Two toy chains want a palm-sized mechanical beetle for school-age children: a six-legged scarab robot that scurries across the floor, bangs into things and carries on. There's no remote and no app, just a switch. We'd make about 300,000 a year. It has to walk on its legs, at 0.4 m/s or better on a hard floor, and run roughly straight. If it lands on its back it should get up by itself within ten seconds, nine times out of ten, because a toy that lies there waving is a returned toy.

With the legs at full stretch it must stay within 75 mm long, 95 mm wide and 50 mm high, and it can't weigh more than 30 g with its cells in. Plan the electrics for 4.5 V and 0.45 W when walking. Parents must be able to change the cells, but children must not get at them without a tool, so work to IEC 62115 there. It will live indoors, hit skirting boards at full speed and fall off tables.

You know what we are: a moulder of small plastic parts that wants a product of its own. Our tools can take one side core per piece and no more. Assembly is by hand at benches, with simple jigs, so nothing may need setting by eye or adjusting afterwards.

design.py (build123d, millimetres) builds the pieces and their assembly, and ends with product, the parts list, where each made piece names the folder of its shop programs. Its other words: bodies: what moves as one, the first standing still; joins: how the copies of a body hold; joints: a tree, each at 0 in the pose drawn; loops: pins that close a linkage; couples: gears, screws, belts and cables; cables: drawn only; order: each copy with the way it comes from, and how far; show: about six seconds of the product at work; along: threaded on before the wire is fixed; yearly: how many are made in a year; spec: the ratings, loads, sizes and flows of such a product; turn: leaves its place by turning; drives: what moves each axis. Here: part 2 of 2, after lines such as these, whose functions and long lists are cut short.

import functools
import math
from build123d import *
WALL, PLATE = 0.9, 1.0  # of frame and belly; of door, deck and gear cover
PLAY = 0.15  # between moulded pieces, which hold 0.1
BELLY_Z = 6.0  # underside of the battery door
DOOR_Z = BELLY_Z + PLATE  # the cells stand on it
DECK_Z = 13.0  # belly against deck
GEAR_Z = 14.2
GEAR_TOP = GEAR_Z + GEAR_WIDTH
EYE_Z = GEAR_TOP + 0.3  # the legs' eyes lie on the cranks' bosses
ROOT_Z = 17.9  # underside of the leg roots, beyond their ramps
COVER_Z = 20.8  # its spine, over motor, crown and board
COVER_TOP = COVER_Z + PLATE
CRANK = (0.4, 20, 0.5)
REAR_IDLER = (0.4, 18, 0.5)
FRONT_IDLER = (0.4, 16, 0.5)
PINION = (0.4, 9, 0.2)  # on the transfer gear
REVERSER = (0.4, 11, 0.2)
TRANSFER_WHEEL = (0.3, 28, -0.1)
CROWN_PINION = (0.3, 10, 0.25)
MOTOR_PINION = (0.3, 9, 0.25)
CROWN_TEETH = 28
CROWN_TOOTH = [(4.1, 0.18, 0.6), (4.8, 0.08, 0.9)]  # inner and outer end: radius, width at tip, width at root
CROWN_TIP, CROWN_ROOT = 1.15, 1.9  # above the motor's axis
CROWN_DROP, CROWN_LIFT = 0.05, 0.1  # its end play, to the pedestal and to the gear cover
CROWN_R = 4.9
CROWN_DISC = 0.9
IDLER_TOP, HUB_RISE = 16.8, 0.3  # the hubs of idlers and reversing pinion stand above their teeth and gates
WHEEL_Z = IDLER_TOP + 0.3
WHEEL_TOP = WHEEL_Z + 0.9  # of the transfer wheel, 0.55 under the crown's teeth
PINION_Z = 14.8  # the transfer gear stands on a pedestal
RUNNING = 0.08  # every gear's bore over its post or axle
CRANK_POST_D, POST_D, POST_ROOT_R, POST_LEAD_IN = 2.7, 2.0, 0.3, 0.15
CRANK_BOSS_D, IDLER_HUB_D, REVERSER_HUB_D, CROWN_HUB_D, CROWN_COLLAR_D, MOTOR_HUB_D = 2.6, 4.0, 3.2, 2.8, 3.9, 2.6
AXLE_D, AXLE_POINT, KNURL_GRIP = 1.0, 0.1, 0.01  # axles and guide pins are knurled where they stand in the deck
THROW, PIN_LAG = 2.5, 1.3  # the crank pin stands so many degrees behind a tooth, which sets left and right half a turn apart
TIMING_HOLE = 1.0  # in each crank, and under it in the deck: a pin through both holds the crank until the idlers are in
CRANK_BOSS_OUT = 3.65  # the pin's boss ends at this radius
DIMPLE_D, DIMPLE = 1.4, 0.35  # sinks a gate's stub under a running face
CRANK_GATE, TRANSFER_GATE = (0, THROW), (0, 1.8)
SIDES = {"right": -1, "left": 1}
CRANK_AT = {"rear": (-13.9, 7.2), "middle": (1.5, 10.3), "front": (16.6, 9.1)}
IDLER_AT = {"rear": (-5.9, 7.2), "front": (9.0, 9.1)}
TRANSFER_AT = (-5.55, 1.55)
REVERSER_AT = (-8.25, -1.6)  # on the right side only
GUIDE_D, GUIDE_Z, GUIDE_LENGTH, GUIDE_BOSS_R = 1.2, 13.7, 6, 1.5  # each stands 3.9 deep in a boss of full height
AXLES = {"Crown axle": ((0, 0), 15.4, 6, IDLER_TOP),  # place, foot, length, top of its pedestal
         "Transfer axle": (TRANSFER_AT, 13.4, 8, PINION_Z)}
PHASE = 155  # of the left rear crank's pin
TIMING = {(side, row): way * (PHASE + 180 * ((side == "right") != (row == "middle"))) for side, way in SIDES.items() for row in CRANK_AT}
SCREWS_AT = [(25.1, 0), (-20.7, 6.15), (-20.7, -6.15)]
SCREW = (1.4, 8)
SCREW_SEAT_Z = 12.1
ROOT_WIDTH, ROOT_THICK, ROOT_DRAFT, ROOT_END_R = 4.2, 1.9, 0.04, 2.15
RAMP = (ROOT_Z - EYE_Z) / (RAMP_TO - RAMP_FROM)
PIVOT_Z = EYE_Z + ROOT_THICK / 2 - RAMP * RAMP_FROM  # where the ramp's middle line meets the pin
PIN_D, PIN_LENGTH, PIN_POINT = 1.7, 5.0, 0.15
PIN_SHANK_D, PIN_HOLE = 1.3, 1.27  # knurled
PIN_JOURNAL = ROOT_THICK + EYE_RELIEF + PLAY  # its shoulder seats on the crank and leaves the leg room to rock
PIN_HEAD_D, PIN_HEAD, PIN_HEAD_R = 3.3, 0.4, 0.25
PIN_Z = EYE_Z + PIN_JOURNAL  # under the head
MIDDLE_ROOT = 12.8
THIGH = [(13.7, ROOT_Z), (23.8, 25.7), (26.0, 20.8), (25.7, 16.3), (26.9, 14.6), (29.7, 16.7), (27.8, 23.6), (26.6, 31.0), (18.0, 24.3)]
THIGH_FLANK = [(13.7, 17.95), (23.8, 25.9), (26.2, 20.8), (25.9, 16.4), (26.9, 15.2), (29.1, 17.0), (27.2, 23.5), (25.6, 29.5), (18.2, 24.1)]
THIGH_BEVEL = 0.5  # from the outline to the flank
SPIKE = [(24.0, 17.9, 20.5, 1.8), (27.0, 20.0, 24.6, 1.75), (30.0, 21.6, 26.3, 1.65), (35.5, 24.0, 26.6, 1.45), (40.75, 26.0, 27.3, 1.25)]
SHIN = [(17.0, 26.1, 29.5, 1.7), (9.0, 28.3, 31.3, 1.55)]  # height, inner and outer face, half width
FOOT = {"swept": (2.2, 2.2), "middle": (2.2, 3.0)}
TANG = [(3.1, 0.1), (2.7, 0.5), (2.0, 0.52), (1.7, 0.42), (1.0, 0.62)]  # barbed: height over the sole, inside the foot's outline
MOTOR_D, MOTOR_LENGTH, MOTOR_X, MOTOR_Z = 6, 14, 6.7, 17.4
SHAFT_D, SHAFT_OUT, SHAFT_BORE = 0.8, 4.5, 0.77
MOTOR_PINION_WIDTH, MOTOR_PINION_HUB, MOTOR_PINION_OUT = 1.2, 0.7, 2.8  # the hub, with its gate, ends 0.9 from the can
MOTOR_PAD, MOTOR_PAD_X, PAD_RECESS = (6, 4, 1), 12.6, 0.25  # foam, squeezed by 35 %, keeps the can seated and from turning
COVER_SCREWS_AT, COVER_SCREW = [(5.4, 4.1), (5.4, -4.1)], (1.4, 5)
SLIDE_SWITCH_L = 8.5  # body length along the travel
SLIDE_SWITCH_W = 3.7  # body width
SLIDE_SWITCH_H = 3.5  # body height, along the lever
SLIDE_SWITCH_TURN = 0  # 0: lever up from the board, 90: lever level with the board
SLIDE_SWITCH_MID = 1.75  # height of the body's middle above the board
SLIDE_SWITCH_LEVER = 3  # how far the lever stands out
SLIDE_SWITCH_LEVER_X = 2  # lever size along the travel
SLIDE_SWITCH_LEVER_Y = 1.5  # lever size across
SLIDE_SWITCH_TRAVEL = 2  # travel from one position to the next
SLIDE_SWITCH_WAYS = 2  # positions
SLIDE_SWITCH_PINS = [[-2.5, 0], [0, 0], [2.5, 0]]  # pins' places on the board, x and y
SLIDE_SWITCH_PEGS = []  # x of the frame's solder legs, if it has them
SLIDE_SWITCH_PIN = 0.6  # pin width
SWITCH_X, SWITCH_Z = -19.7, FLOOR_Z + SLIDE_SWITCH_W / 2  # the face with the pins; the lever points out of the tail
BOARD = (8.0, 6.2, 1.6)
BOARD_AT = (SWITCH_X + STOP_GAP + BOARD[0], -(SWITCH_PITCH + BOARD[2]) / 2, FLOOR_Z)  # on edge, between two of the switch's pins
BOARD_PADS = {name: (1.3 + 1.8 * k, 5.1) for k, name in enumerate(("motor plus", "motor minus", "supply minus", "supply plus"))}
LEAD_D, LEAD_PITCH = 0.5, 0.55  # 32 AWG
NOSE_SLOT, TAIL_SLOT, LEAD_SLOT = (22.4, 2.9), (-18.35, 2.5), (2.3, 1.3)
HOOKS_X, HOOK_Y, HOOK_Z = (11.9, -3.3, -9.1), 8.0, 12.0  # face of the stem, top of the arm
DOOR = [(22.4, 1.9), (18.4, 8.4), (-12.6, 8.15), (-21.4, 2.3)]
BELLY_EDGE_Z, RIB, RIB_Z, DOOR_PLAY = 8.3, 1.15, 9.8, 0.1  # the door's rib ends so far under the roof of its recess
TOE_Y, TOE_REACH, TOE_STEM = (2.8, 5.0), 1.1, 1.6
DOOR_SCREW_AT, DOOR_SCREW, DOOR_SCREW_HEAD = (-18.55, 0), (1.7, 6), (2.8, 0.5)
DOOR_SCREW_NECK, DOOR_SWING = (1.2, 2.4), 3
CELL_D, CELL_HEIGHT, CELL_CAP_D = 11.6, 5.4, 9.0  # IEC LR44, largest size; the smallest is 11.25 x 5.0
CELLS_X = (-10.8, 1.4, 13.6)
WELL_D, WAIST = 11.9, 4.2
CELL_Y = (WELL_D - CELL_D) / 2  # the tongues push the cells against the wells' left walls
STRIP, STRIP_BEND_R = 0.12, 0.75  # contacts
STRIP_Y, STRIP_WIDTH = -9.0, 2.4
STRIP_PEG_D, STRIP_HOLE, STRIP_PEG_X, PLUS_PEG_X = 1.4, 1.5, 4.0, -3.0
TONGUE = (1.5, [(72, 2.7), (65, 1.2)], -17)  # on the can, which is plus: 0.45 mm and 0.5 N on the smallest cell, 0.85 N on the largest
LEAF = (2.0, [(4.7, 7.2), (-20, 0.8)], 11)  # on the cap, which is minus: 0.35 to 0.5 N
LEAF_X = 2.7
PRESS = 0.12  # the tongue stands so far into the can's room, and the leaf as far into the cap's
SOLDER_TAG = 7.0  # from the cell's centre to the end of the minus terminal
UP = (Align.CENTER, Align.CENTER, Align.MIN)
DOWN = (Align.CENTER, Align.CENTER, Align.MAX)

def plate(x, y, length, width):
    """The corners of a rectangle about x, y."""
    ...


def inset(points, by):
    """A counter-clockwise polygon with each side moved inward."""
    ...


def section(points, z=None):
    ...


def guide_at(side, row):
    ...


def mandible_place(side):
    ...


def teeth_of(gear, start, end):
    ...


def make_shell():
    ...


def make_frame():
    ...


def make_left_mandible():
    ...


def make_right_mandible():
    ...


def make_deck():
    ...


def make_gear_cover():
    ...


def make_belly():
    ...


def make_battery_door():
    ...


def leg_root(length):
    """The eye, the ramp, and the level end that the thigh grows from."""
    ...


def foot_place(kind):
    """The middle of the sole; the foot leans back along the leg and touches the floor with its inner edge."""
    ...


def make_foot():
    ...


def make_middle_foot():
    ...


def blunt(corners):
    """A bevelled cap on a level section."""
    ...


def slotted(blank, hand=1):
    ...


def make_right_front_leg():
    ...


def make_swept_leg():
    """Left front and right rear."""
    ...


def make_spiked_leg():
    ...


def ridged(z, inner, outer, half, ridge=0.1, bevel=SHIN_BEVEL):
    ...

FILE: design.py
def middle_leg():
    """Root, thigh, spike and shin, all ridged along the parting."""
    place = foot_place("middle")
    length, width = FOOT["middle"]
    crown = inset([(MIDDLE_ROOT, ROOT_Z), *THIGH, (MIDDLE_ROOT, ROOT_Z + ROOT_THICK)], ROOT_DRAFT)[1:-1]

    def layer(points, y):
        less = ROOT_DRAFT * abs(y) / (ROOT_WIDTH / 2)
        return section([(x, y, z) for x, z in [(MIDDLE_ROOT, ROOT_Z + less), *points, (MIDDLE_ROOT, ROOT_Z + ROOT_THICK - less)]])

    def ankle(height, less):
        return section([(place * Pos(p)).position for p in ridged(height, less - length / 2, length / 2 - less, width / 2 - less, 0.03, 0.1)])

    with BuildPart() as leg:
        add(leg_root(MIDDLE_ROOT))
        for side in SIDES.values():
            flank = side * ROOT_WIDTH / 2
            loft([layer(THIGH, 0), layer(crown, flank - side * THIGH_BEVEL), layer(THIGH_FLANK, flank)], ruled=True)
        loft([section(ridged(*row)) for row in SPIKE])
        add(blunt(ridged(*SPIKE[-1])))
        loft([*[section(ridged(*row)) for row in SHIN], ankle(*TANG[0])])
        loft([ankle(*row) for row in TANG], ruled=True)
    return leg.part


def make_middle_leg():
    return slotted(middle_leg())


def make_leg_pin():
    with BuildPart() as pin:
        Cylinder(PIN_SHANK_D / 2, PIN_LENGTH, align=DOWN)
        Cylinder(PIN_D / 2, PIN_JOURNAL, align=DOWN)
        Cylinder(PIN_HEAD_D / 2, PIN_HEAD, align=UP)
        chamfer(pin.edges().sort_by(Axis.Z)[0], PIN_POINT)
        fillet(pin.edges().sort_by(Axis.Z)[-1], PIN_HEAD_R)
    return pin.part


def axle(d, length):
    with BuildPart() as pin:
        Cylinder(d / 2, length, align=UP)
        chamfer(pin.edges().filter_by(GeomType.CIRCLE), AXLE_POINT)
    return pin.part


def make_guide_pin():
    return axle(GUIDE_D, GUIDE_LENGTH)


def make_crown_axle():
    return axle(AXLE_D, AXLES["Crown axle"][2])


def make_transfer_axle():
    return axle(AXLE_D, AXLES["Transfer axle"][2])


# ---- Gears
def bore(d, z):
    """A running bore for a post or axle of this size, with a lead-in at its lower end z."""
    r = (d + RUNNING) / 2
    return Solid.make_cylinder(r, COVER_Z - z, Plane((0, 0, z))) + Solid.make_cone(r + AXLE_POINT, r, AXLE_POINT, Plane((0, 0, z)))


def make_crank_gear():
    with BuildPart() as gear:
        add(teeth_of(CRANK, GEAR_Z, GEAR_TOP).rotate(Axis.Z, PIN_LAG))
        with Locations((THROW, 0, GEAR_TOP)):
            Cylinder(CRANK_BOSS_D / 2, EYE_Z - GEAR_TOP, align=UP)
        with BuildSketch(Plane.XY.offset(GEAR_TOP)):
            Circle(THROW + CRANK_BOSS_D)
            Circle(CRANK_BOSS_OUT, mode=Mode.SUBTRACT)
        extrude(amount=EYE_Z - GEAR_TOP, mode=Mode.SUBTRACT)
        add(bore(CRANK_POST_D, GEAR_Z), mode=Mode.SUBTRACT)
        with Locations((THROW, 0, EYE_Z)):
            Hole(PIN_HOLE / 2)
        with Locations((-THROW, 0, GEAR_TOP)):
            Hole(TIMING_HOLE / 2)
        with Locations((*CRANK_GATE, GEAR_Z)):
            Cylinder(DIMPLE_D / 2, DIMPLE, align=UP, mode=Mode.SUBTRACT)
    return gear.part


def idler(teeth, hub_d):
    with BuildPart() as gear:
        add(teeth_of(teeth, GEAR_Z, IDLER_TOP - HUB_RISE))
        with Locations((0, 0, IDLER_TOP)):
            Cylinder(hub_d / 2, HUB_RISE, align=DOWN)
        add(bore(POST_D, GEAR_Z), mode=Mode.SUBTRACT)
    return gear.part


def make_rear_idler():
    return idler(REAR_IDLER, IDLER_HUB_D)


def make_front_idler():
    return idler(FRONT_IDLER, IDLER_HUB_D)


def make_reversing_pinion():
    return idler(REVERSER, REVERSER_HUB_D)


def make_transfer_gear():
    with BuildPart() as gear:
        add(teeth_of(PINION, PINION_Z, WHEEL_Z))
        add(teeth_of(TRANSFER_WHEEL, WHEEL_Z, WHEEL_TOP))
        add(bore(AXLE_D, PINION_Z), mode=Mode.SUBTRACT)
        with Locations((*TRANSFER_GATE, WHEEL_TOP)):
            Cylinder(DIMPLE_D / 2, DIMPLE, align=DOWN, mode=Mode.SUBTRACT)
    return gear.part


def make_crown_gear():
    tip_z, root_z = MOTOR_Z + CROWN_TIP, MOTOR_Z + CROWN_ROOT
    ends = [Wire.make_polygon([(r, -tip / 2, tip_z), (r, tip / 2, tip_z), (r, root / 2, root_z), (r, -root / 2, root_z)])
            for r, tip, root in CROWN_TOOTH]
    with BuildPart() as gear:
        with Locations((0, 0, root_z)):
            Cylinder(CROWN_R, CROWN_DISC + 0.1, align=UP)
        with Locations((0, 0, root_z + CROWN_DISC)):
            Cylinder(CROWN_R - 1, 1, align=UP, mode=Mode.SUBTRACT)
            Cylinder(CROWN_HUB_D / 2, COVER_Z - CROWN_LIFT - root_z - CROWN_DISC, align=UP)
        with PolarLocations(0, CROWN_TEETH):
            add(Solid.make_loft(ends, ruled=True))
        add(teeth_of(CROWN_PINION, IDLER_TOP + CROWN_DROP, root_z))
        with Locations((0, 0, root_z)):
            Cylinder(CROWN_COLLAR_D / 2, root_z - WHEEL_TOP - 3 * PLAY, align=DOWN)
        add(bore(AXLE_D, IDLER_TOP + CROWN_DROP), mode=Mode.SUBTRACT)
    return gear.part


def make_motor_pinion():
    """Along the motor's shaft, from the end of the teeth."""
    with BuildPart() as gear:
        add(teeth_of(MOTOR_PINION, -MOTOR_PINION_WIDTH, 0))
        with Locations((0, 0, -MOTOR_PINION_WIDTH)):
            Cylinder(MOTOR_HUB_D / 2, MOTOR_PINION_HUB, align=DOWN)
        Hole(SHAFT_BORE / 2)
    return gear.part


# ---- Contacts and board
def finger_path(bends):
    """The middle of a finger's thickness, from where it leaves the level; a positive bend turns it down."""
    with BuildLine(mode=Mode.PRIVATE) as path:
        point, heading = Vector(0, DECK_Z - STRIP / 2), 0
        for angle, straight in bends:
            radius = math.copysign(STRIP_BEND_R + STRIP / 2, angle)
            centre = point + Vector(0, -radius).rotate(Axis.Z, -heading)
            middle, end = (centre + Vector(0, radius).rotate(Axis.Z, -heading - angle * share) for share in (0.5, 1))
            ThreePointArc(point, middle, end)
            heading += angle
            point = end + Vector(straight, 0).rotate(Axis.Z, -heading)
            Line(end, point)
    return Plane.YZ * path.wire()


def finger_start(finger):
    """Where the first bend begins: the tongue's is set by the cell's can."""
    if finger is TONGUE:
        return PRESS + CELL_Y - CELL_D / 2 - STRIP / 2 - finger_path(finger[1]).bounding_box().max.Y
    return STRIP_Y + STRIP_WIDTH / 2 + 0.5


def contact(ends, fingers, holes):
    """A level strip between two ends, with fingers (x, finger) toward the cells and holes at x."""
    with BuildPart() as strip:
        with BuildSketch(Plane.XY.offset(DECK_Z - STRIP)):
            with Locations((sum(ends) / 2, STRIP_Y)):
                Rectangle(ends[1] - ends[0], STRIP_WIDTH)
            for x, finger in fingers:
                with Locations((x, STRIP_Y)):
                    Rectangle(finger[0], finger_start(finger) - STRIP_Y, align=(Align.CENTER, Align.MIN))
            with Locations(*[(x, STRIP_Y) for x in holes]):
                Circle(STRIP_HOLE / 2, mode=Mode.SUBTRACT)
        extrude(amount=STRIP)
        for x, finger in fingers:
            start = Pos(x, finger_start(finger))
            end = section([(u, 0, z) for u, z in plate(0, DECK_Z - STRIP / 2, finger[0], STRIP)])
            sweep(start * end, start * finger_path(finger[1]))
    return strip.part


CELL_PITCH = CELLS_X[1] - CELLS_X[0]
LINK = ((LEAF_X - LEAF[0] / 2, CELL_PITCH + TONGUE[0] / 2), [(LEAF_X, LEAF), (CELL_PITCH, TONGUE)], [STRIP_PEG_X, CELL_PITCH - STRIP_PEG_X])
PLUS_TERMINAL = ((PLUS_PEG_X - STRIP_WIDTH / 2, TONGUE[0] / 2), [(0, TONGUE)], [PLUS_PEG_X])
MINUS_TERMINAL = ((LEAF_X - LEAF[0] / 2, SOLDER_TAG), [(LEAF_X, LEAF)], [STRIP_PEG_X])


def make_cell_link():
    return contact(*LINK)


def make_plus_terminal():
    return contact(*PLUS_TERMINAL)


def make_minus_terminal():
    return contact(*MINUS_TERMINAL)


def make_board():
    with BuildPart() as board:
        Box(*BOARD, align=(Align.MIN, Align.MIN, Align.MIN))
    return board.part


# ---- Bought parts
def make_motor_can():
    with BuildPart() as can:
        Cylinder(MOTOR_D / 2, MOTOR_LENGTH, align=DOWN)
        fillet(can.edges().sort_by(Axis.Z)[-1], 0.3)
        Cylinder(1.1, 0.5, align=UP)
        with Locations((0, 0, -MOTOR_LENGTH)):
            Cylinder(MOTOR_D / 2 - 0.5, 0.8, mode=Mode.SUBTRACT)
        with Locations((0, 0, 0.5)):
            Hole(SHAFT_D / 2 + 0.03, MOTOR_LENGTH - 1.5)
    return can.part


def make_motor_shaft():
    with BuildPart() as shaft:
        with Locations((0, 0, SHAFT_OUT)):
            Cylinder(SHAFT_D / 2, SHAFT_OUT + MOTOR_LENGTH - 3, align=DOWN)
        chamfer(shaft.edges().sort_by(Axis.Z)[-1], 0.1)
    return shaft.part


def make_slide_switch_body():
    run = SLIDE_SWITCH_TRAVEL * (SLIDE_SWITCH_WAYS - 1)
    with BuildPart() as body:
        with Locations(Location((0, 0, SLIDE_SWITCH_MID), (SLIDE_SWITCH_TURN, 0, 0))):
            Box(SLIDE_SWITCH_L - 0.4, SLIDE_SWITCH_W - 0.4, SLIDE_SWITCH_H)  # base
            with Locations((0, 0, 0.4)):
                Box(SLIDE_SWITCH_L, SLIDE_SWITCH_W, SLIDE_SWITCH_H - 0.8)  # steel frame folded round it
            with Locations((0, 0, SLIDE_SWITCH_H / 2)):
                Box(SLIDE_SWITCH_LEVER_X + run + 0.2, SLIDE_SWITCH_LEVER_Y + 0.2, 2, mode=Mode.SUBTRACT)
        with Locations(*[(x, y, -1.2) for x, y in SLIDE_SWITCH_PINS]):
            Box(SLIDE_SWITCH_PIN, 0.4, 4)
        for x in SLIDE_SWITCH_PEGS:
            with Locations((x, 0, -1)):
                Box(0.3, 1.1, 4)
    return body.part


def make_slide_switch_lever():
    with BuildPart() as lever:  # drawn at the -x end of its travel
        with Locations(Location((-SLIDE_SWITCH_TRAVEL * (SLIDE_SWITCH_WAYS - 1) / 2, 0, SLIDE_SWITCH_MID), (SLIDE_SWITCH_TURN, 0, 0))):
            with Locations((0, 0, SLIDE_SWITCH_H / 2 - 0.95)):
                Box(SLIDE_SWITCH_LEVER_X, SLIDE_SWITCH_LEVER_Y, SLIDE_SWITCH_LEVER + 0.95, align=(Align.CENTER, Align.CENTER, Align.MIN))
    return lever.part


def make_cell():
    with BuildPart() as cell:
        Cylinder(CELL_D / 2, CELL_HEIGHT - 0.4, align=UP)
        fillet(cell.edges().sort_by(Axis.Z)[-1], 0.7)
        Cylinder(CELL_CAP_D / 2, CELL_HEIGHT, align=UP)
        fillet(cell.edges().sort_by(Axis.Z)[0], 0.3)
    return cell.part


def make_motor_pad():
    with BuildPart() as foam:
        Box(*MOTOR_PAD, align=DOWN)
    return foam.part


def cross_recess(z, size):
    return [Solid.make_box(a, b, 0.7, Plane((-a / 2, -b / 2, z - 0.7))) for a, b in ((size, 0.35), (0.35, size))]


def tapping_screw(d, length):
    head_d, head = 1.9 * d, 0.83 * d
    with BuildPart() as screw:
        with BuildSketch(Plane.XZ):
            Polygon((0, -length), (0.1 * d, -length), (d / 2, 0.8 * d - length), (d / 2, 0), (head_d / 2, 0), (head_d / 2, head), (0, head), align=None)
        revolve(axis=Axis.Z)
        fillet(screw.edges().filter_by(GeomType.CIRCLE).sort_by(Axis.Z)[-1], 0.4 * d)
        add(cross_recess(head, d), mode=Mode.SUBTRACT)
    return screw.part


def make_door_screw():
    (d, length), (head_d, head), (neck, reach) = DOOR_SCREW, DOOR_SCREW_HEAD, DOOR_SCREW_NECK
    with BuildPart() as screw:
        with BuildSketch(Plane.XZ):
            Polygon((0, -length), (0.6, -length), (d / 2, 0.3 - length), (d / 2, -reach), (neck / 2, -reach),
                    (neck / 2, 0), (head_d / 2, 0), (head_d / 2, head), (0, head), align=None)
        revolve(axis=Axis.Z)
        add(cross_recess(head + 0.3, 1.1), mode=Mode.SUBTRACT)
    return screw.part


# ---- The train in mesh
def meshed(gear, mate, at, near=0):
    """A mate (module, teeth, shift) at its place, turned into mesh with a gear (place, teeth, angle), nearest to an angle."""
    centre, teeth, angle = gear
    line, pitch = math.degrees(math.atan2(at[1] - centre[1], at[0] - centre[0])), 360 / mate[1]
    turn = line + 180 + (180 - teeth * (angle - line)) / mate[1]
    return at, mate[1], turn + pitch * round((near - turn) / pitch)


def train():
    """Place, teeth and angle of each gear, from the left rear crank on."""
    def on(side, at):
        return at[0], SIDES[side] * at[1]

    def crank(side, row, mate):
        return meshed(gears[f"{side} {mate} idler"], CRANK, on(side, CRANK_AT[row]), TIMING[side, row] + PIN_LAG)

    gears = {"left rear crank": (CRANK_AT["rear"], CRANK[1], PHASE + PIN_LAG)}
    gears["left rear idler"] = meshed(gears["left rear crank"], REAR_IDLER, IDLER_AT["rear"])
    gears["transfer"] = meshed(gears["left rear idler"], PINION, TRANSFER_AT)
    gears["crown"] = meshed((TRANSFER_AT, TRANSFER_WHEEL[1], gears["transfer"][2]), CROWN_PINION, (0, 0))
    gears["reverser"] = meshed(gears["transfer"], REVERSER, REVERSER_AT)
    gears["right rear idler"] = meshed(gears["reverser"], REAR_IDLER, on("right", IDLER_AT["rear"]))
    gears["right rear crank"] = crank("right", "rear", "rear")
    for side in SIDES:
        gears[f"{side} middle crank"] = crank(side, "middle", "rear")
        gears[f"{side} front idler"] = meshed(gears[f"{side} middle crank"], FRONT_IDLER, on(side, IDLER_AT["front"]))
        gears[f"{side} front crank"] = crank(side, "front", "front")
    return gears


GEARS = train()


def gear_place(name):
    at, _, angle = GEARS[name]
    return Location((*at, 0), (0, 0, angle - (PIN_LAG if name.endswith("crank") else 0)))


def axle_place(name):
    at, foot, _, _ = AXLES[name]
    return Pos(*at, foot)


def pin_at(side, row):
    return (gear_place(f"{side} {row} crank") * Pos(THROW, 0)).position


def to_guide(side, row):
    return Vector(guide_at(side, row)) - pin_at(side, row)


def track_z(row):
    """Midway between sill and shoe: at this height the legs of the tripod that stands are level."""
    return PIVOT_Z + RAMP * max(to_guide(side, row).length for side in SIDES)


def leg_place(side, row):
    """Swung toward its guide pin, and rocked until its ramp passes between sill and shoe."""
    way = to_guide(side, row)
    swing, rock = math.atan2(way.Y, way.X), math.atan2(track_z(row) - PIVOT_Z, way.length) - math.atan(RAMP)
    return Pos(pin_at(side, row)) * Pos(0, 0, PIVOT_Z) * Rot(0, 0, math.degrees(swing)) * Rot(0, -math.degrees(rock), 0) * Pos(0, 0, -PIVOT_Z)


def swept_foot_place(side, row):
    place = foot_place("swept")
    if (side, row) in (("left", "front"), ("right", "rear")):
        plane = Plane(place)
        place = Plane(*[Vector(v.X, -v.Y, v.Z) for v in (plane.origin, plane.x_dir, plane.z_dir)]).location
    return leg_place(side, row) * place


if __name__ == "__main__":
    crank_gear, leg_pin, swept, middle = make_crank_gear(), make_leg_pin(), make_swept_leg(), make_middle_leg()
    rear_idler, front_idler, small_foot, middle_foot = make_rear_idler(), make_front_idler(), make_foot(), make_middle_foot()
    cell, cell_link, guide_pin = make_cell(), make_cell_link(), make_guide_pin()
    housing_screw, cover_screw = tapping_screw(*SCREW), tapping_screw(*COVER_SCREW)
    motor = Plane((MOTOR_X, 0, MOTOR_Z), x_dir=(0, 0, 1), z_dir=(-1, 0, 0)).location
    switch = Plane((SWITCH_X, 0, SWITCH_Z), x_dir=(0, -1, 0), z_dir=(-1, 0, 0)).location
    pinion_turn = GEARS["crown"][2] * CROWN_TEETH / MOTOR_PINION[1] + 180 / MOTOR_PINION[1]
    assembly = Compound(children=[
        Location() * make_deck(),  # Deck-1
        Location() * make_frame(),  # Frame-1
        Location() * make_shell(),  # Shell-1
        mandible_place(1) * make_left_mandible(),  # Left mandible-1
        mandible_place(-1) * make_right_mandible(),  # Right mandible-1
        Location() * make_gear_cover(),  # Gear cover-1
        Location() * make_belly(),  # Belly-1
        Location() * make_battery_door(),  # Battery door-1
        leg_place("right", "rear") * swept,  # Swept leg-1
        leg_place("left", "front") * swept,  # Swept leg-2
        leg_place("right", "front") * make_right_front_leg(),  # Right front leg-1
        leg_place("left", "rear") * make_spiked_leg(),  # Spiked leg-1
        *[leg_place(side, "middle") * middle for side in SIDES],  # Middle leg
        *[swept_foot_place(side, row) * small_foot for side, row in TIMING if row != "middle"],  # Foot
        *[leg_place(side, "middle") * foot_place("middle") * middle_foot for side in SIDES],  # Middle foot
        *[gear_place(f"{side} {row} crank") * crank_gear for side, row in TIMING],  # Crank gear
        *[Pos(pin_at(*leg)) * Pos(0, 0, PIN_Z) * leg_pin for leg in TIMING],  # Leg pin
        *[Pos(*guide_at(*leg), GUIDE_Z) * guide_pin for leg in TIMING],  # Guide pin
        *[gear_place(f"{side} rear idler") * rear_idler for side in SIDES],  # Rear idler
        *[gear_place(f"{side} front idler") * front_idler for side in SIDES],  # Front idler
        gear_place("crown") * make_crown_gear(),  # Crown gear-1
        gear_place("transfer") * make_transfer_gear(),  # Transfer gear-1
        gear_place("reverser") * make_reversing_pinion(),  # Reversing pinion-1
        axle_place("Crown axle") * make_crown_axle(),  # Crown axle-1
        axle_place("Transfer axle") * make_transfer_axle(),  # Transfer axle-1
        Pos(MOTOR_PAD_X, 0, COVER_Z + PAD_RECESS) * make_motor_pad(),  # Motor pad-1
        motor * make_motor_can(),  # Motor can-1
        motor * make_motor_shaft(),  # Motor shaft-1
        motor * Location((0, 0, MOTOR_PINION_OUT), (0, 0, pinion_turn)) * make_motor_pinion(),  # Motor pinion-1
        switch * make_slide_switch_body(),  # Switch body-1
        switch * make_slide_switch_lever(),  # Switch lever-1
        Plane(BOARD_AT, x_dir=(-1, 0, 0), z_dir=(0, 1, 0)).location * make_board(),  # Board-1
        *[Pos(x, CELL_Y, DOOR_Z) * cell for x in CELLS_X],  # Cell
        *[Pos(x, 0) * cell_link for x in CELLS_X[:2]],  # Cell link
        Pos(CELLS_X[0], 0) * make_plus_terminal(),  # Plus terminal-1
        Pos(CELLS_X[2], 0) * make_minus_terminal(),  # Minus terminal-1
        *[Location((*at, SCREW_SEAT_Z), (180, 0, 0)) * housing_screw for at in SCREWS_AT],  # Housing screw
        *[Pos(*at, COVER_TOP) * cover_screw for at in COVER_SCREWS_AT],  # Cover screw
        Location((*DOOR_SCREW_AT, BELLY_Z + DOOR_SCREW_HEAD[1]), (180, 0, 0)) * make_door_screw(),  # Door screw-1
    ])


# ---- The product
GREEN, GOLD, WHITE = "#8f9a2a translucent plastic", "#c9c11c metallic paint", "#e9e9e6 plastic"
ACETAL, SPRING = "acetal (POM)", "stainless spring steel 301"
MOTOR = "coreless motor 6 x 14, knurled shaft 0.8, 4.5 V, 100 mA at 24000 rpm"  # wound for button cells
SLIDE_SWITCH = "slide switch SPDT, 8.5 x 3.7, 2 mm travel, lever 3"  # 0.5 A
LEGS = dict(zip(TIMING, [("Swept leg-1", "Foot-1"), ("Middle leg-1", "Middle foot-1"), ("Right front leg-1", "Foot-2"),
                         ("Spiked leg-1", "Foot-3"), ("Middle leg-2", "Middle foot-2"), ("Swept leg-2", "Foot-4")]))
GEAR_COPIES = {**{f"{side} {row} crank": f"Crank gear-{k}" for k, (side, row) in enumerate(TIMING, 1)},
               **{f"{side} {row} idler": f"{row.title()} idler-{k}" for k, side in enumerate(SIDES, 1) for row in IDLER_AT},
               "crown": "Crown gear-1", "transfer": "Transfer gear-1", "reverser": "Reversing pinion-1"}
MESHES = [("left rear idler", "left rear crank"), ("transfer", "left rear idler"), ("reverser", "transfer"),
          ("right rear idler", "reverser"), ("right rear crank", "right rear idler"),
          *[(f"{side} {a}", f"{side} {b}") for side in SIDES
            for a, b in (("middle crank", "rear idler"), ("front idler", "middle crank"), ("front crank", "front idler"))]]
RATIO = CROWN_TEETH / MOTOR_PINION[1] * TRANSFER_WHEEL[1] / CROWN_PINION[1] * CRANK[1] / PINION[1]  # 19.4
MOTOR_RPM, MOTOR_RATED, MOTOR_STALL, EFFICIENCY = 24000, 0.00012, 0.0004, 0.6  # N m
ABOVE, BELOW = [0, 0, 1], [0, 0, -1]


def made(name, material, finish, **more):
    return {name: {"folder": name.lower().replace(" ", "_"), "material": material, "finish": finish, **more}}


def copies(name, count):
    return [f"{name}-{k}" for k in range(1, count + 1)]


DECK_PINS = [*copies("Guide pin", 6), *[f"{name}-1" for name in AXLES]]
STRIPS = ["Plus terminal-1", *copies("Cell link", 2), "Minus terminal-1"]


def put(names, way=ABOVE, travel=15):
    return {"put": names, "from": way, "travel": travel}


def lead(colour, *points):
    return {"d": LEAD_D, "finish": f"{colour} plastic", "through": [["body", list(at), list(way)] for at, way in points]}


def pad(name):
    """A lead's end on its land, which it meets from the left and from below."""
    along, up = BOARD_PADS[name]
    return (BOARD_AT[0] - along, BOARD_AT[1] + BOARD[2], BOARD_AT[2] + up), (0.3, -1, 0.6)


def up_to(name):
    """Up through the tail slot, past the switch's free pin and along the board to a land. The leads lie in the order of their lands."""
    lane = list(BOARD_PADS).index(name)
    x, y = TAIL_SLOT[0] + (1.5 - lane) * LEAD_PITCH, TAIL_SLOT[1]
    fan = 0.3 * (3 - lane)
    return [((x, y, DECK_Z + 0.6), (0, -0.2, 1)), ((x + fan, y - 1.1, SWITCH_Z), (fan, -0.2, 1)), pad(name)]


def hooked(name):
    """Rearward through the hooks, round the rear well, and up to a land."""
    out, z = list(BOARD_PADS).index(name) * LEAD_PITCH, HOOK_Z + LEAD_PITCH / 2
    round_well = Vector(CELLS_X[0], 0, HOOK_Z - 0.7) + Vector(WELL_D / 2 + 1.6 + out, 0).rotate(Axis.Z, 141)
    return [*[((x, HOOK_Y + LEAD_PITCH / 2 + out, z), (-1, 0, 0)) for x in HOOKS_X], (round_well, (-0.6, -0.8, 0)), *up_to(name)]


def motor_lead(colour, name, way):
    """From the motor's rear cap down the nose slot, and under the deck to the board."""
    (x, y), step = NOSE_SLOT, way * LEAD_PITCH / 2
    return lead(colour, ((MOTOR_X + MOTOR_LENGTH - 0.4, 1.4, MOTOR_Z + step), (1, 0.2, -0.2)), ((x + step, y, DECK_Z + 0.6), (0, 0.2, -1)),
                ((x - 1.6 + step, y + 2.2 + step, HOOK_Z - 0.15), (-0.7, 0.7, 0)), *hooked(name))


product = {
    "name": "Scarab six-legged toy beetle",
    "yearly": 300000,

    "pieces": {
        **made("Shell", "PC", "#86962c clear"),
        **made("Frame", "ABS", GOLD), **made("Left mandible", "ABS", GOLD), **made("Right mandible", "ABS", GOLD),
        **made("Gear cover", "ABS", "#2b2b2e plastic"),
        **made("Deck", "ABS", "clear", set=True), **made("Belly", "ABS", "clear"), **made("Battery door", "ABS", "clear"),
        **made("Swept leg", "PC", GREEN), **made("Right front leg", "PC", GREEN),
        **made("Spiked leg", "PC", GREEN), **made("Middle leg", "PC", GREEN),
        **made("Foot", "TPE", "black rubber"), **made("Middle foot", "TPE", "black rubber"),
        **made("Crank gear", ACETAL, WHITE), **made("Rear idler", ACETAL, WHITE), **made("Front idler", ACETAL, WHITE),
        **made("Crown gear", ACETAL, WHITE), **made("Transfer gear", ACETAL, WHITE),
        **made("Reversing pinion", ACETAL, WHITE), **made("Motor pinion", ACETAL, WHITE),
        **made("Leg pin", "cold-heading steel C10C", "nickel"),
        **made("Cell link", SPRING, "nickel", flexible=True),
        **made("Plus terminal", SPRING, "nickel", flexible=True),
        **made("Minus terminal", SPRING, "nickel", flexible=True),
        **made("Board", "FR4", "green"),
        **{name: piece for pin in ("Guide pin", *AXLES) for name, piece in made(pin, "stainless steel 304", "steel").items()},
        "Motor pad": {"bought": "self-adhesive foam pad {} x {} x {}".format(*MOTOR_PAD), "material": "foam", "finish": "black rubber", "grams": 0.007},
        "Housing screw": {"bought": "TAPPING {}x{}".format(*SCREW)},
        "Cover screw": {"bought": "TAPPING {}x{}".format(*COVER_SCREW)},
        "Door screw": {"bought": "captive wafer-head thread-forming screw {} x {}".format(*DOOR_SCREW), "material": "steel", "finish": "nickel",
                       "grams": 0.09, "threads": [{"male": True, "d": DOOR_SCREW[0], "pitch": -0.6,
                                                   "from": [0, 0, -DOOR_SCREW_NECK[1]], "to": [0, 0, -DOOR_SCREW[1]]}]},
        "Motor can": {"bought": MOTOR, "material": "steel, nickel plated", "finish": "nickel", "grams": 1.6},
        "Motor shaft": {"bought": MOTOR, "material": "stainless steel", "finish": "steel", "grams": 0.06},
        "Switch body": {"bought": SLIDE_SWITCH, "material": "zinc steel", "finish": "zinc steel", "grams": 0.24},
        "Switch lever": {"bought": SLIDE_SWITCH, "material": "pom", "finish": "black plastic", "grams": 0.04},
        "Cell": {"bought": "LR44 alkaline button cell, 1.5 V, 110 mAh", "material": "steel", "finish": "nickel", "grams": 1.9},
    },
    "bodies": {
        "body": ["Deck-1"],
        **{name: [copy] for name, copy in GEAR_COPIES.items()},
        **{f"{side} {row} crank": [f"Crank gear-{k}", f"Leg pin-{k}"] for k, (side, row) in enumerate(TIMING, 1)},
        **{f"{side} {row} leg": list(pair) for (side, row), pair in LEGS.items()},
        "rotor": ["Motor shaft-1", "Motor pinion-1"],
        "lever": ["Switch lever-1"],
    },
    "joins": [
        *[[pin, "Deck-1", "press"] for pin in DECK_PINS],
        *[[f"Leg pin-{k}", f"Crank gear-{k}", "press"] for k in range(1, 7)],
        *[[cap, leg, "press"] for leg, cap in LEGS.values()],
        ["Motor pinion-1", "Motor shaft-1", "press"],
        ["Board-1", "Switch body-1", "solder"],
        ["Left mandible-1", "Frame-1", "glue"], ["Right mandible-1", "Frame-1", "glue"],  # solvent cement; tenons and mortises are left bare
        ["Shell-1", "Frame-1", "glue"],  # solvent cement in the frame's sockets, which the paint leaves bare
        ["Motor pad-1", "Gear cover-1", "glue"],
        *[["Deck-1", strip, "stake"] for strip in STRIPS],
    ],
    "joints": [
        *[{"name": name, "type": "hinge", "on": "body", "moves": name, "at": [*at, GEAR_TOP - 1], "axis": ABOVE} for name, (at, _, _) in GEARS.items()],
        # Each eye swings on its pin and rocks on it by 5 degrees. Teeth, posts, pins, slots and ramps get silicone grease.
        *[{"name": f"{side} {row} leg", "type": "ball", "on": f"{side} {row} crank", "moves": f"{side} {row} leg",
           "at": list(pin_at(side, row) + Vector(0, 0, PIVOT_Z)), "axis": ABOVE, "range": {"tilt": [-6, 6], "lean": [-6, 6]}} for side, row in TIMING],
        {"name": "rotor", "type": "hinge", "on": "body", "moves": "rotor", "at": [MOTOR_X, 0, MOTOR_Z], "axis": [1, 0, 0]},
        {"name": "switch", "type": "slide", "on": "body", "moves": "lever", "at": [SWITCH_X - SLIDE_SWITCH_MID, 0, SWITCH_Z], "axis": [0, -1, 0],
         "range": [0, SLIDE_SWITCH_TRAVEL]},  # 0 is off
    ],
    # The guide pin runs in the slot, and the root along its ramp: once over the sill, once under the shoe.
    "loops": [{"type": "slot", "between": [f"{side} {row} leg", "body"], "at": [*guide_at(side, row), track_z(row) + way * ROOT_THICK / 4],
               "axis": ABOVE, "along": list((to_guide(side, row) + Vector(0, 0, track_z(row) - PIVOT_Z)).normalized())}
              for side, row in TIMING for way in (-1, 1)],
    "couples": [
        *[{"follows": a, "drive": b, "ratio": -GEARS[b][1] / GEARS[a][1], "between": [GEAR_COPIES[a], GEAR_COPIES[b]]} for a, b in MESHES],
        {"follows": "crown", "drive": "transfer", "ratio": -TRANSFER_WHEEL[1] / CROWN_PINION[1], "between": ["Crown gear-1", "Transfer gear-1"]},
        {"follows": "rotor", "drive": "crown", "ratio": -CROWN_TEETH / MOTOR_PINION[1], "between": ["Motor pinion-1", "Crown gear-1"]},
    ],
    # The motor drives the rotor, and through the gears all six cranks; it is rated at one of them
    "drives": [{"joint": "left rear crank", "by": ["Motor can-1", "Motor shaft-1"], "rated": round(MOTOR_RATED * RATIO * EFFICIENCY, 4),
                "peak": round(MOTOR_STALL * RATIO * EFFICIENCY, 4), "speed": round(MOTOR_RPM * 6 / RATIO)}],
    # One rail: three LR44 in series, 4.5 V, 0.1 A running and 0.33 A at stall. Plus terminal, red lead, board, switch, board,
    # red lead, motor, blue lead, board, black lead, minus terminal. C1 on the board lies across the motor; the switch is the stop.
    # The supply leads are soldered to the loose terminals, before these are staked. All four are laid and soldered to the board
    # as soon as the motor is in. There is no fuse: the cells' own resistance limits a short circuit.
    "cables": [
        lead("red", ((CELLS_X[0] - 1.2, STRIP_Y, DECK_Z - STRIP), (-0.6, 0.6, -1)), ((-14.4, -7.2, 11.9), (-0.8, 0.6, 0)),
             ((-18.8, -3.0, 11.6), (-0.8, 0.6, 0)), ((-21.0, 0, 11.4), (0, 1, -0.1)), ((-20.2, 1.9, 11.4), (0.7, 0.55, 0.45)), *up_to("supply plus")),
        lead("black", ((CELLS_X[2] + SOLDER_TAG - 0.8, STRIP_Y, DECK_Z - STRIP), (0.4, 0.6, -1)), ((21.0, -5.4, 12.0), (0.2, 1, 0)),
             ((21.2, 1.5, 11.4), (0, 1, 0)), ((20.2, 6.8, 11.3), (-0.5, 0.85, 0)), ((16.5, 9.3, 12.0), (-1, 0.1, 0.1)), *hooked("supply minus")),
        motor_lead("red", "motor plus", -1), motor_lead("blue", "motor minus", 1),
    ],
    "order": [
        {"put": ["Deck-1"]},
        put(DECK_PINS), put(STRIPS, BELOW),  # the two terminals come with their leads on, so that no iron heats the deck or its pegs
        {"group": "switch", "steps": [{"put": ["Switch body-1", "Switch lever-1"]}, put(["Board-1"], [1, 0, 0], 8)]},
        put(["@switch"]),
        {"group": "motor", "steps": [{"put": ["Motor can-1", "Motor shaft-1"]}, put(["Motor pinion-1"], [-1, 0, 0], 6)]},
        put(["@motor"]),
        put(copies("Crank gear", 6)),  # each is timed by a pin through its hole into the deck's
        put([*copies("Rear idler", 2), *copies("Front idler", 2)]),
        put(["Reversing pinion-1"]), put(["Transfer gear-1"]), put(["Crown gear-1"]),
        *[step for (side, row), (leg, cap) in LEGS.items() for step in (
            {"group": f"{side} {row}", "steps": [
                {"put": [leg]},
                put([cap], list(-(leg_place(side, row) * foot_place("middle") if row == "middle" else swept_foot_place(side, row)).z_axis.direction), 5)]},
            put([f"@{side} {row}"]))],
        put(copies("Leg pin", 6)),
        {"group": "cover", "steps": [{"put": ["Gear cover-1"]}, put(["Motor pad-1"], BELOW, 6)]},
        put(["@cover"]), put(copies("Cover screw", 2)),
        {"group": "frame", "steps": [{"put": ["Frame-1"]}, put(["Left mandible-1", "Right mandible-1"], BELOW, 10), put(["Shell-1"])]},
        put(["@frame"], travel=25),
        put(["Belly-1"], BELOW), put(copies("Housing screw", 3), BELOW),
        put(copies("Cell", 3), BELOW),
        {"put": ["Battery door-1"], "turn": {"at": [DOOR[0][0] - WALL, 0, BELLY_EDGE_Z], "axis": [0, -1, 0], "angle": DOOR_SWING},
         "path": [[-TOE_REACH, 0, 0], [0, 0, -8]]},
        put(["Door screw-1"], BELOW),  # it is first turned through the door's small hole, and goes on with the door
    ],
    "show": [{"move": {"switch": SLIDE_SWITCH_TRAVEL}, "seconds": 0.4}, {"move": {"left rear crank": 1800}, "seconds": 5.5, "steady": True},
             {"move": {"switch": 0}, "seconds": 0.3}],
    "spec": {"size": [64, 83, 41], "grams": 23, "volts": 4.5, "watts": 0.45},
}
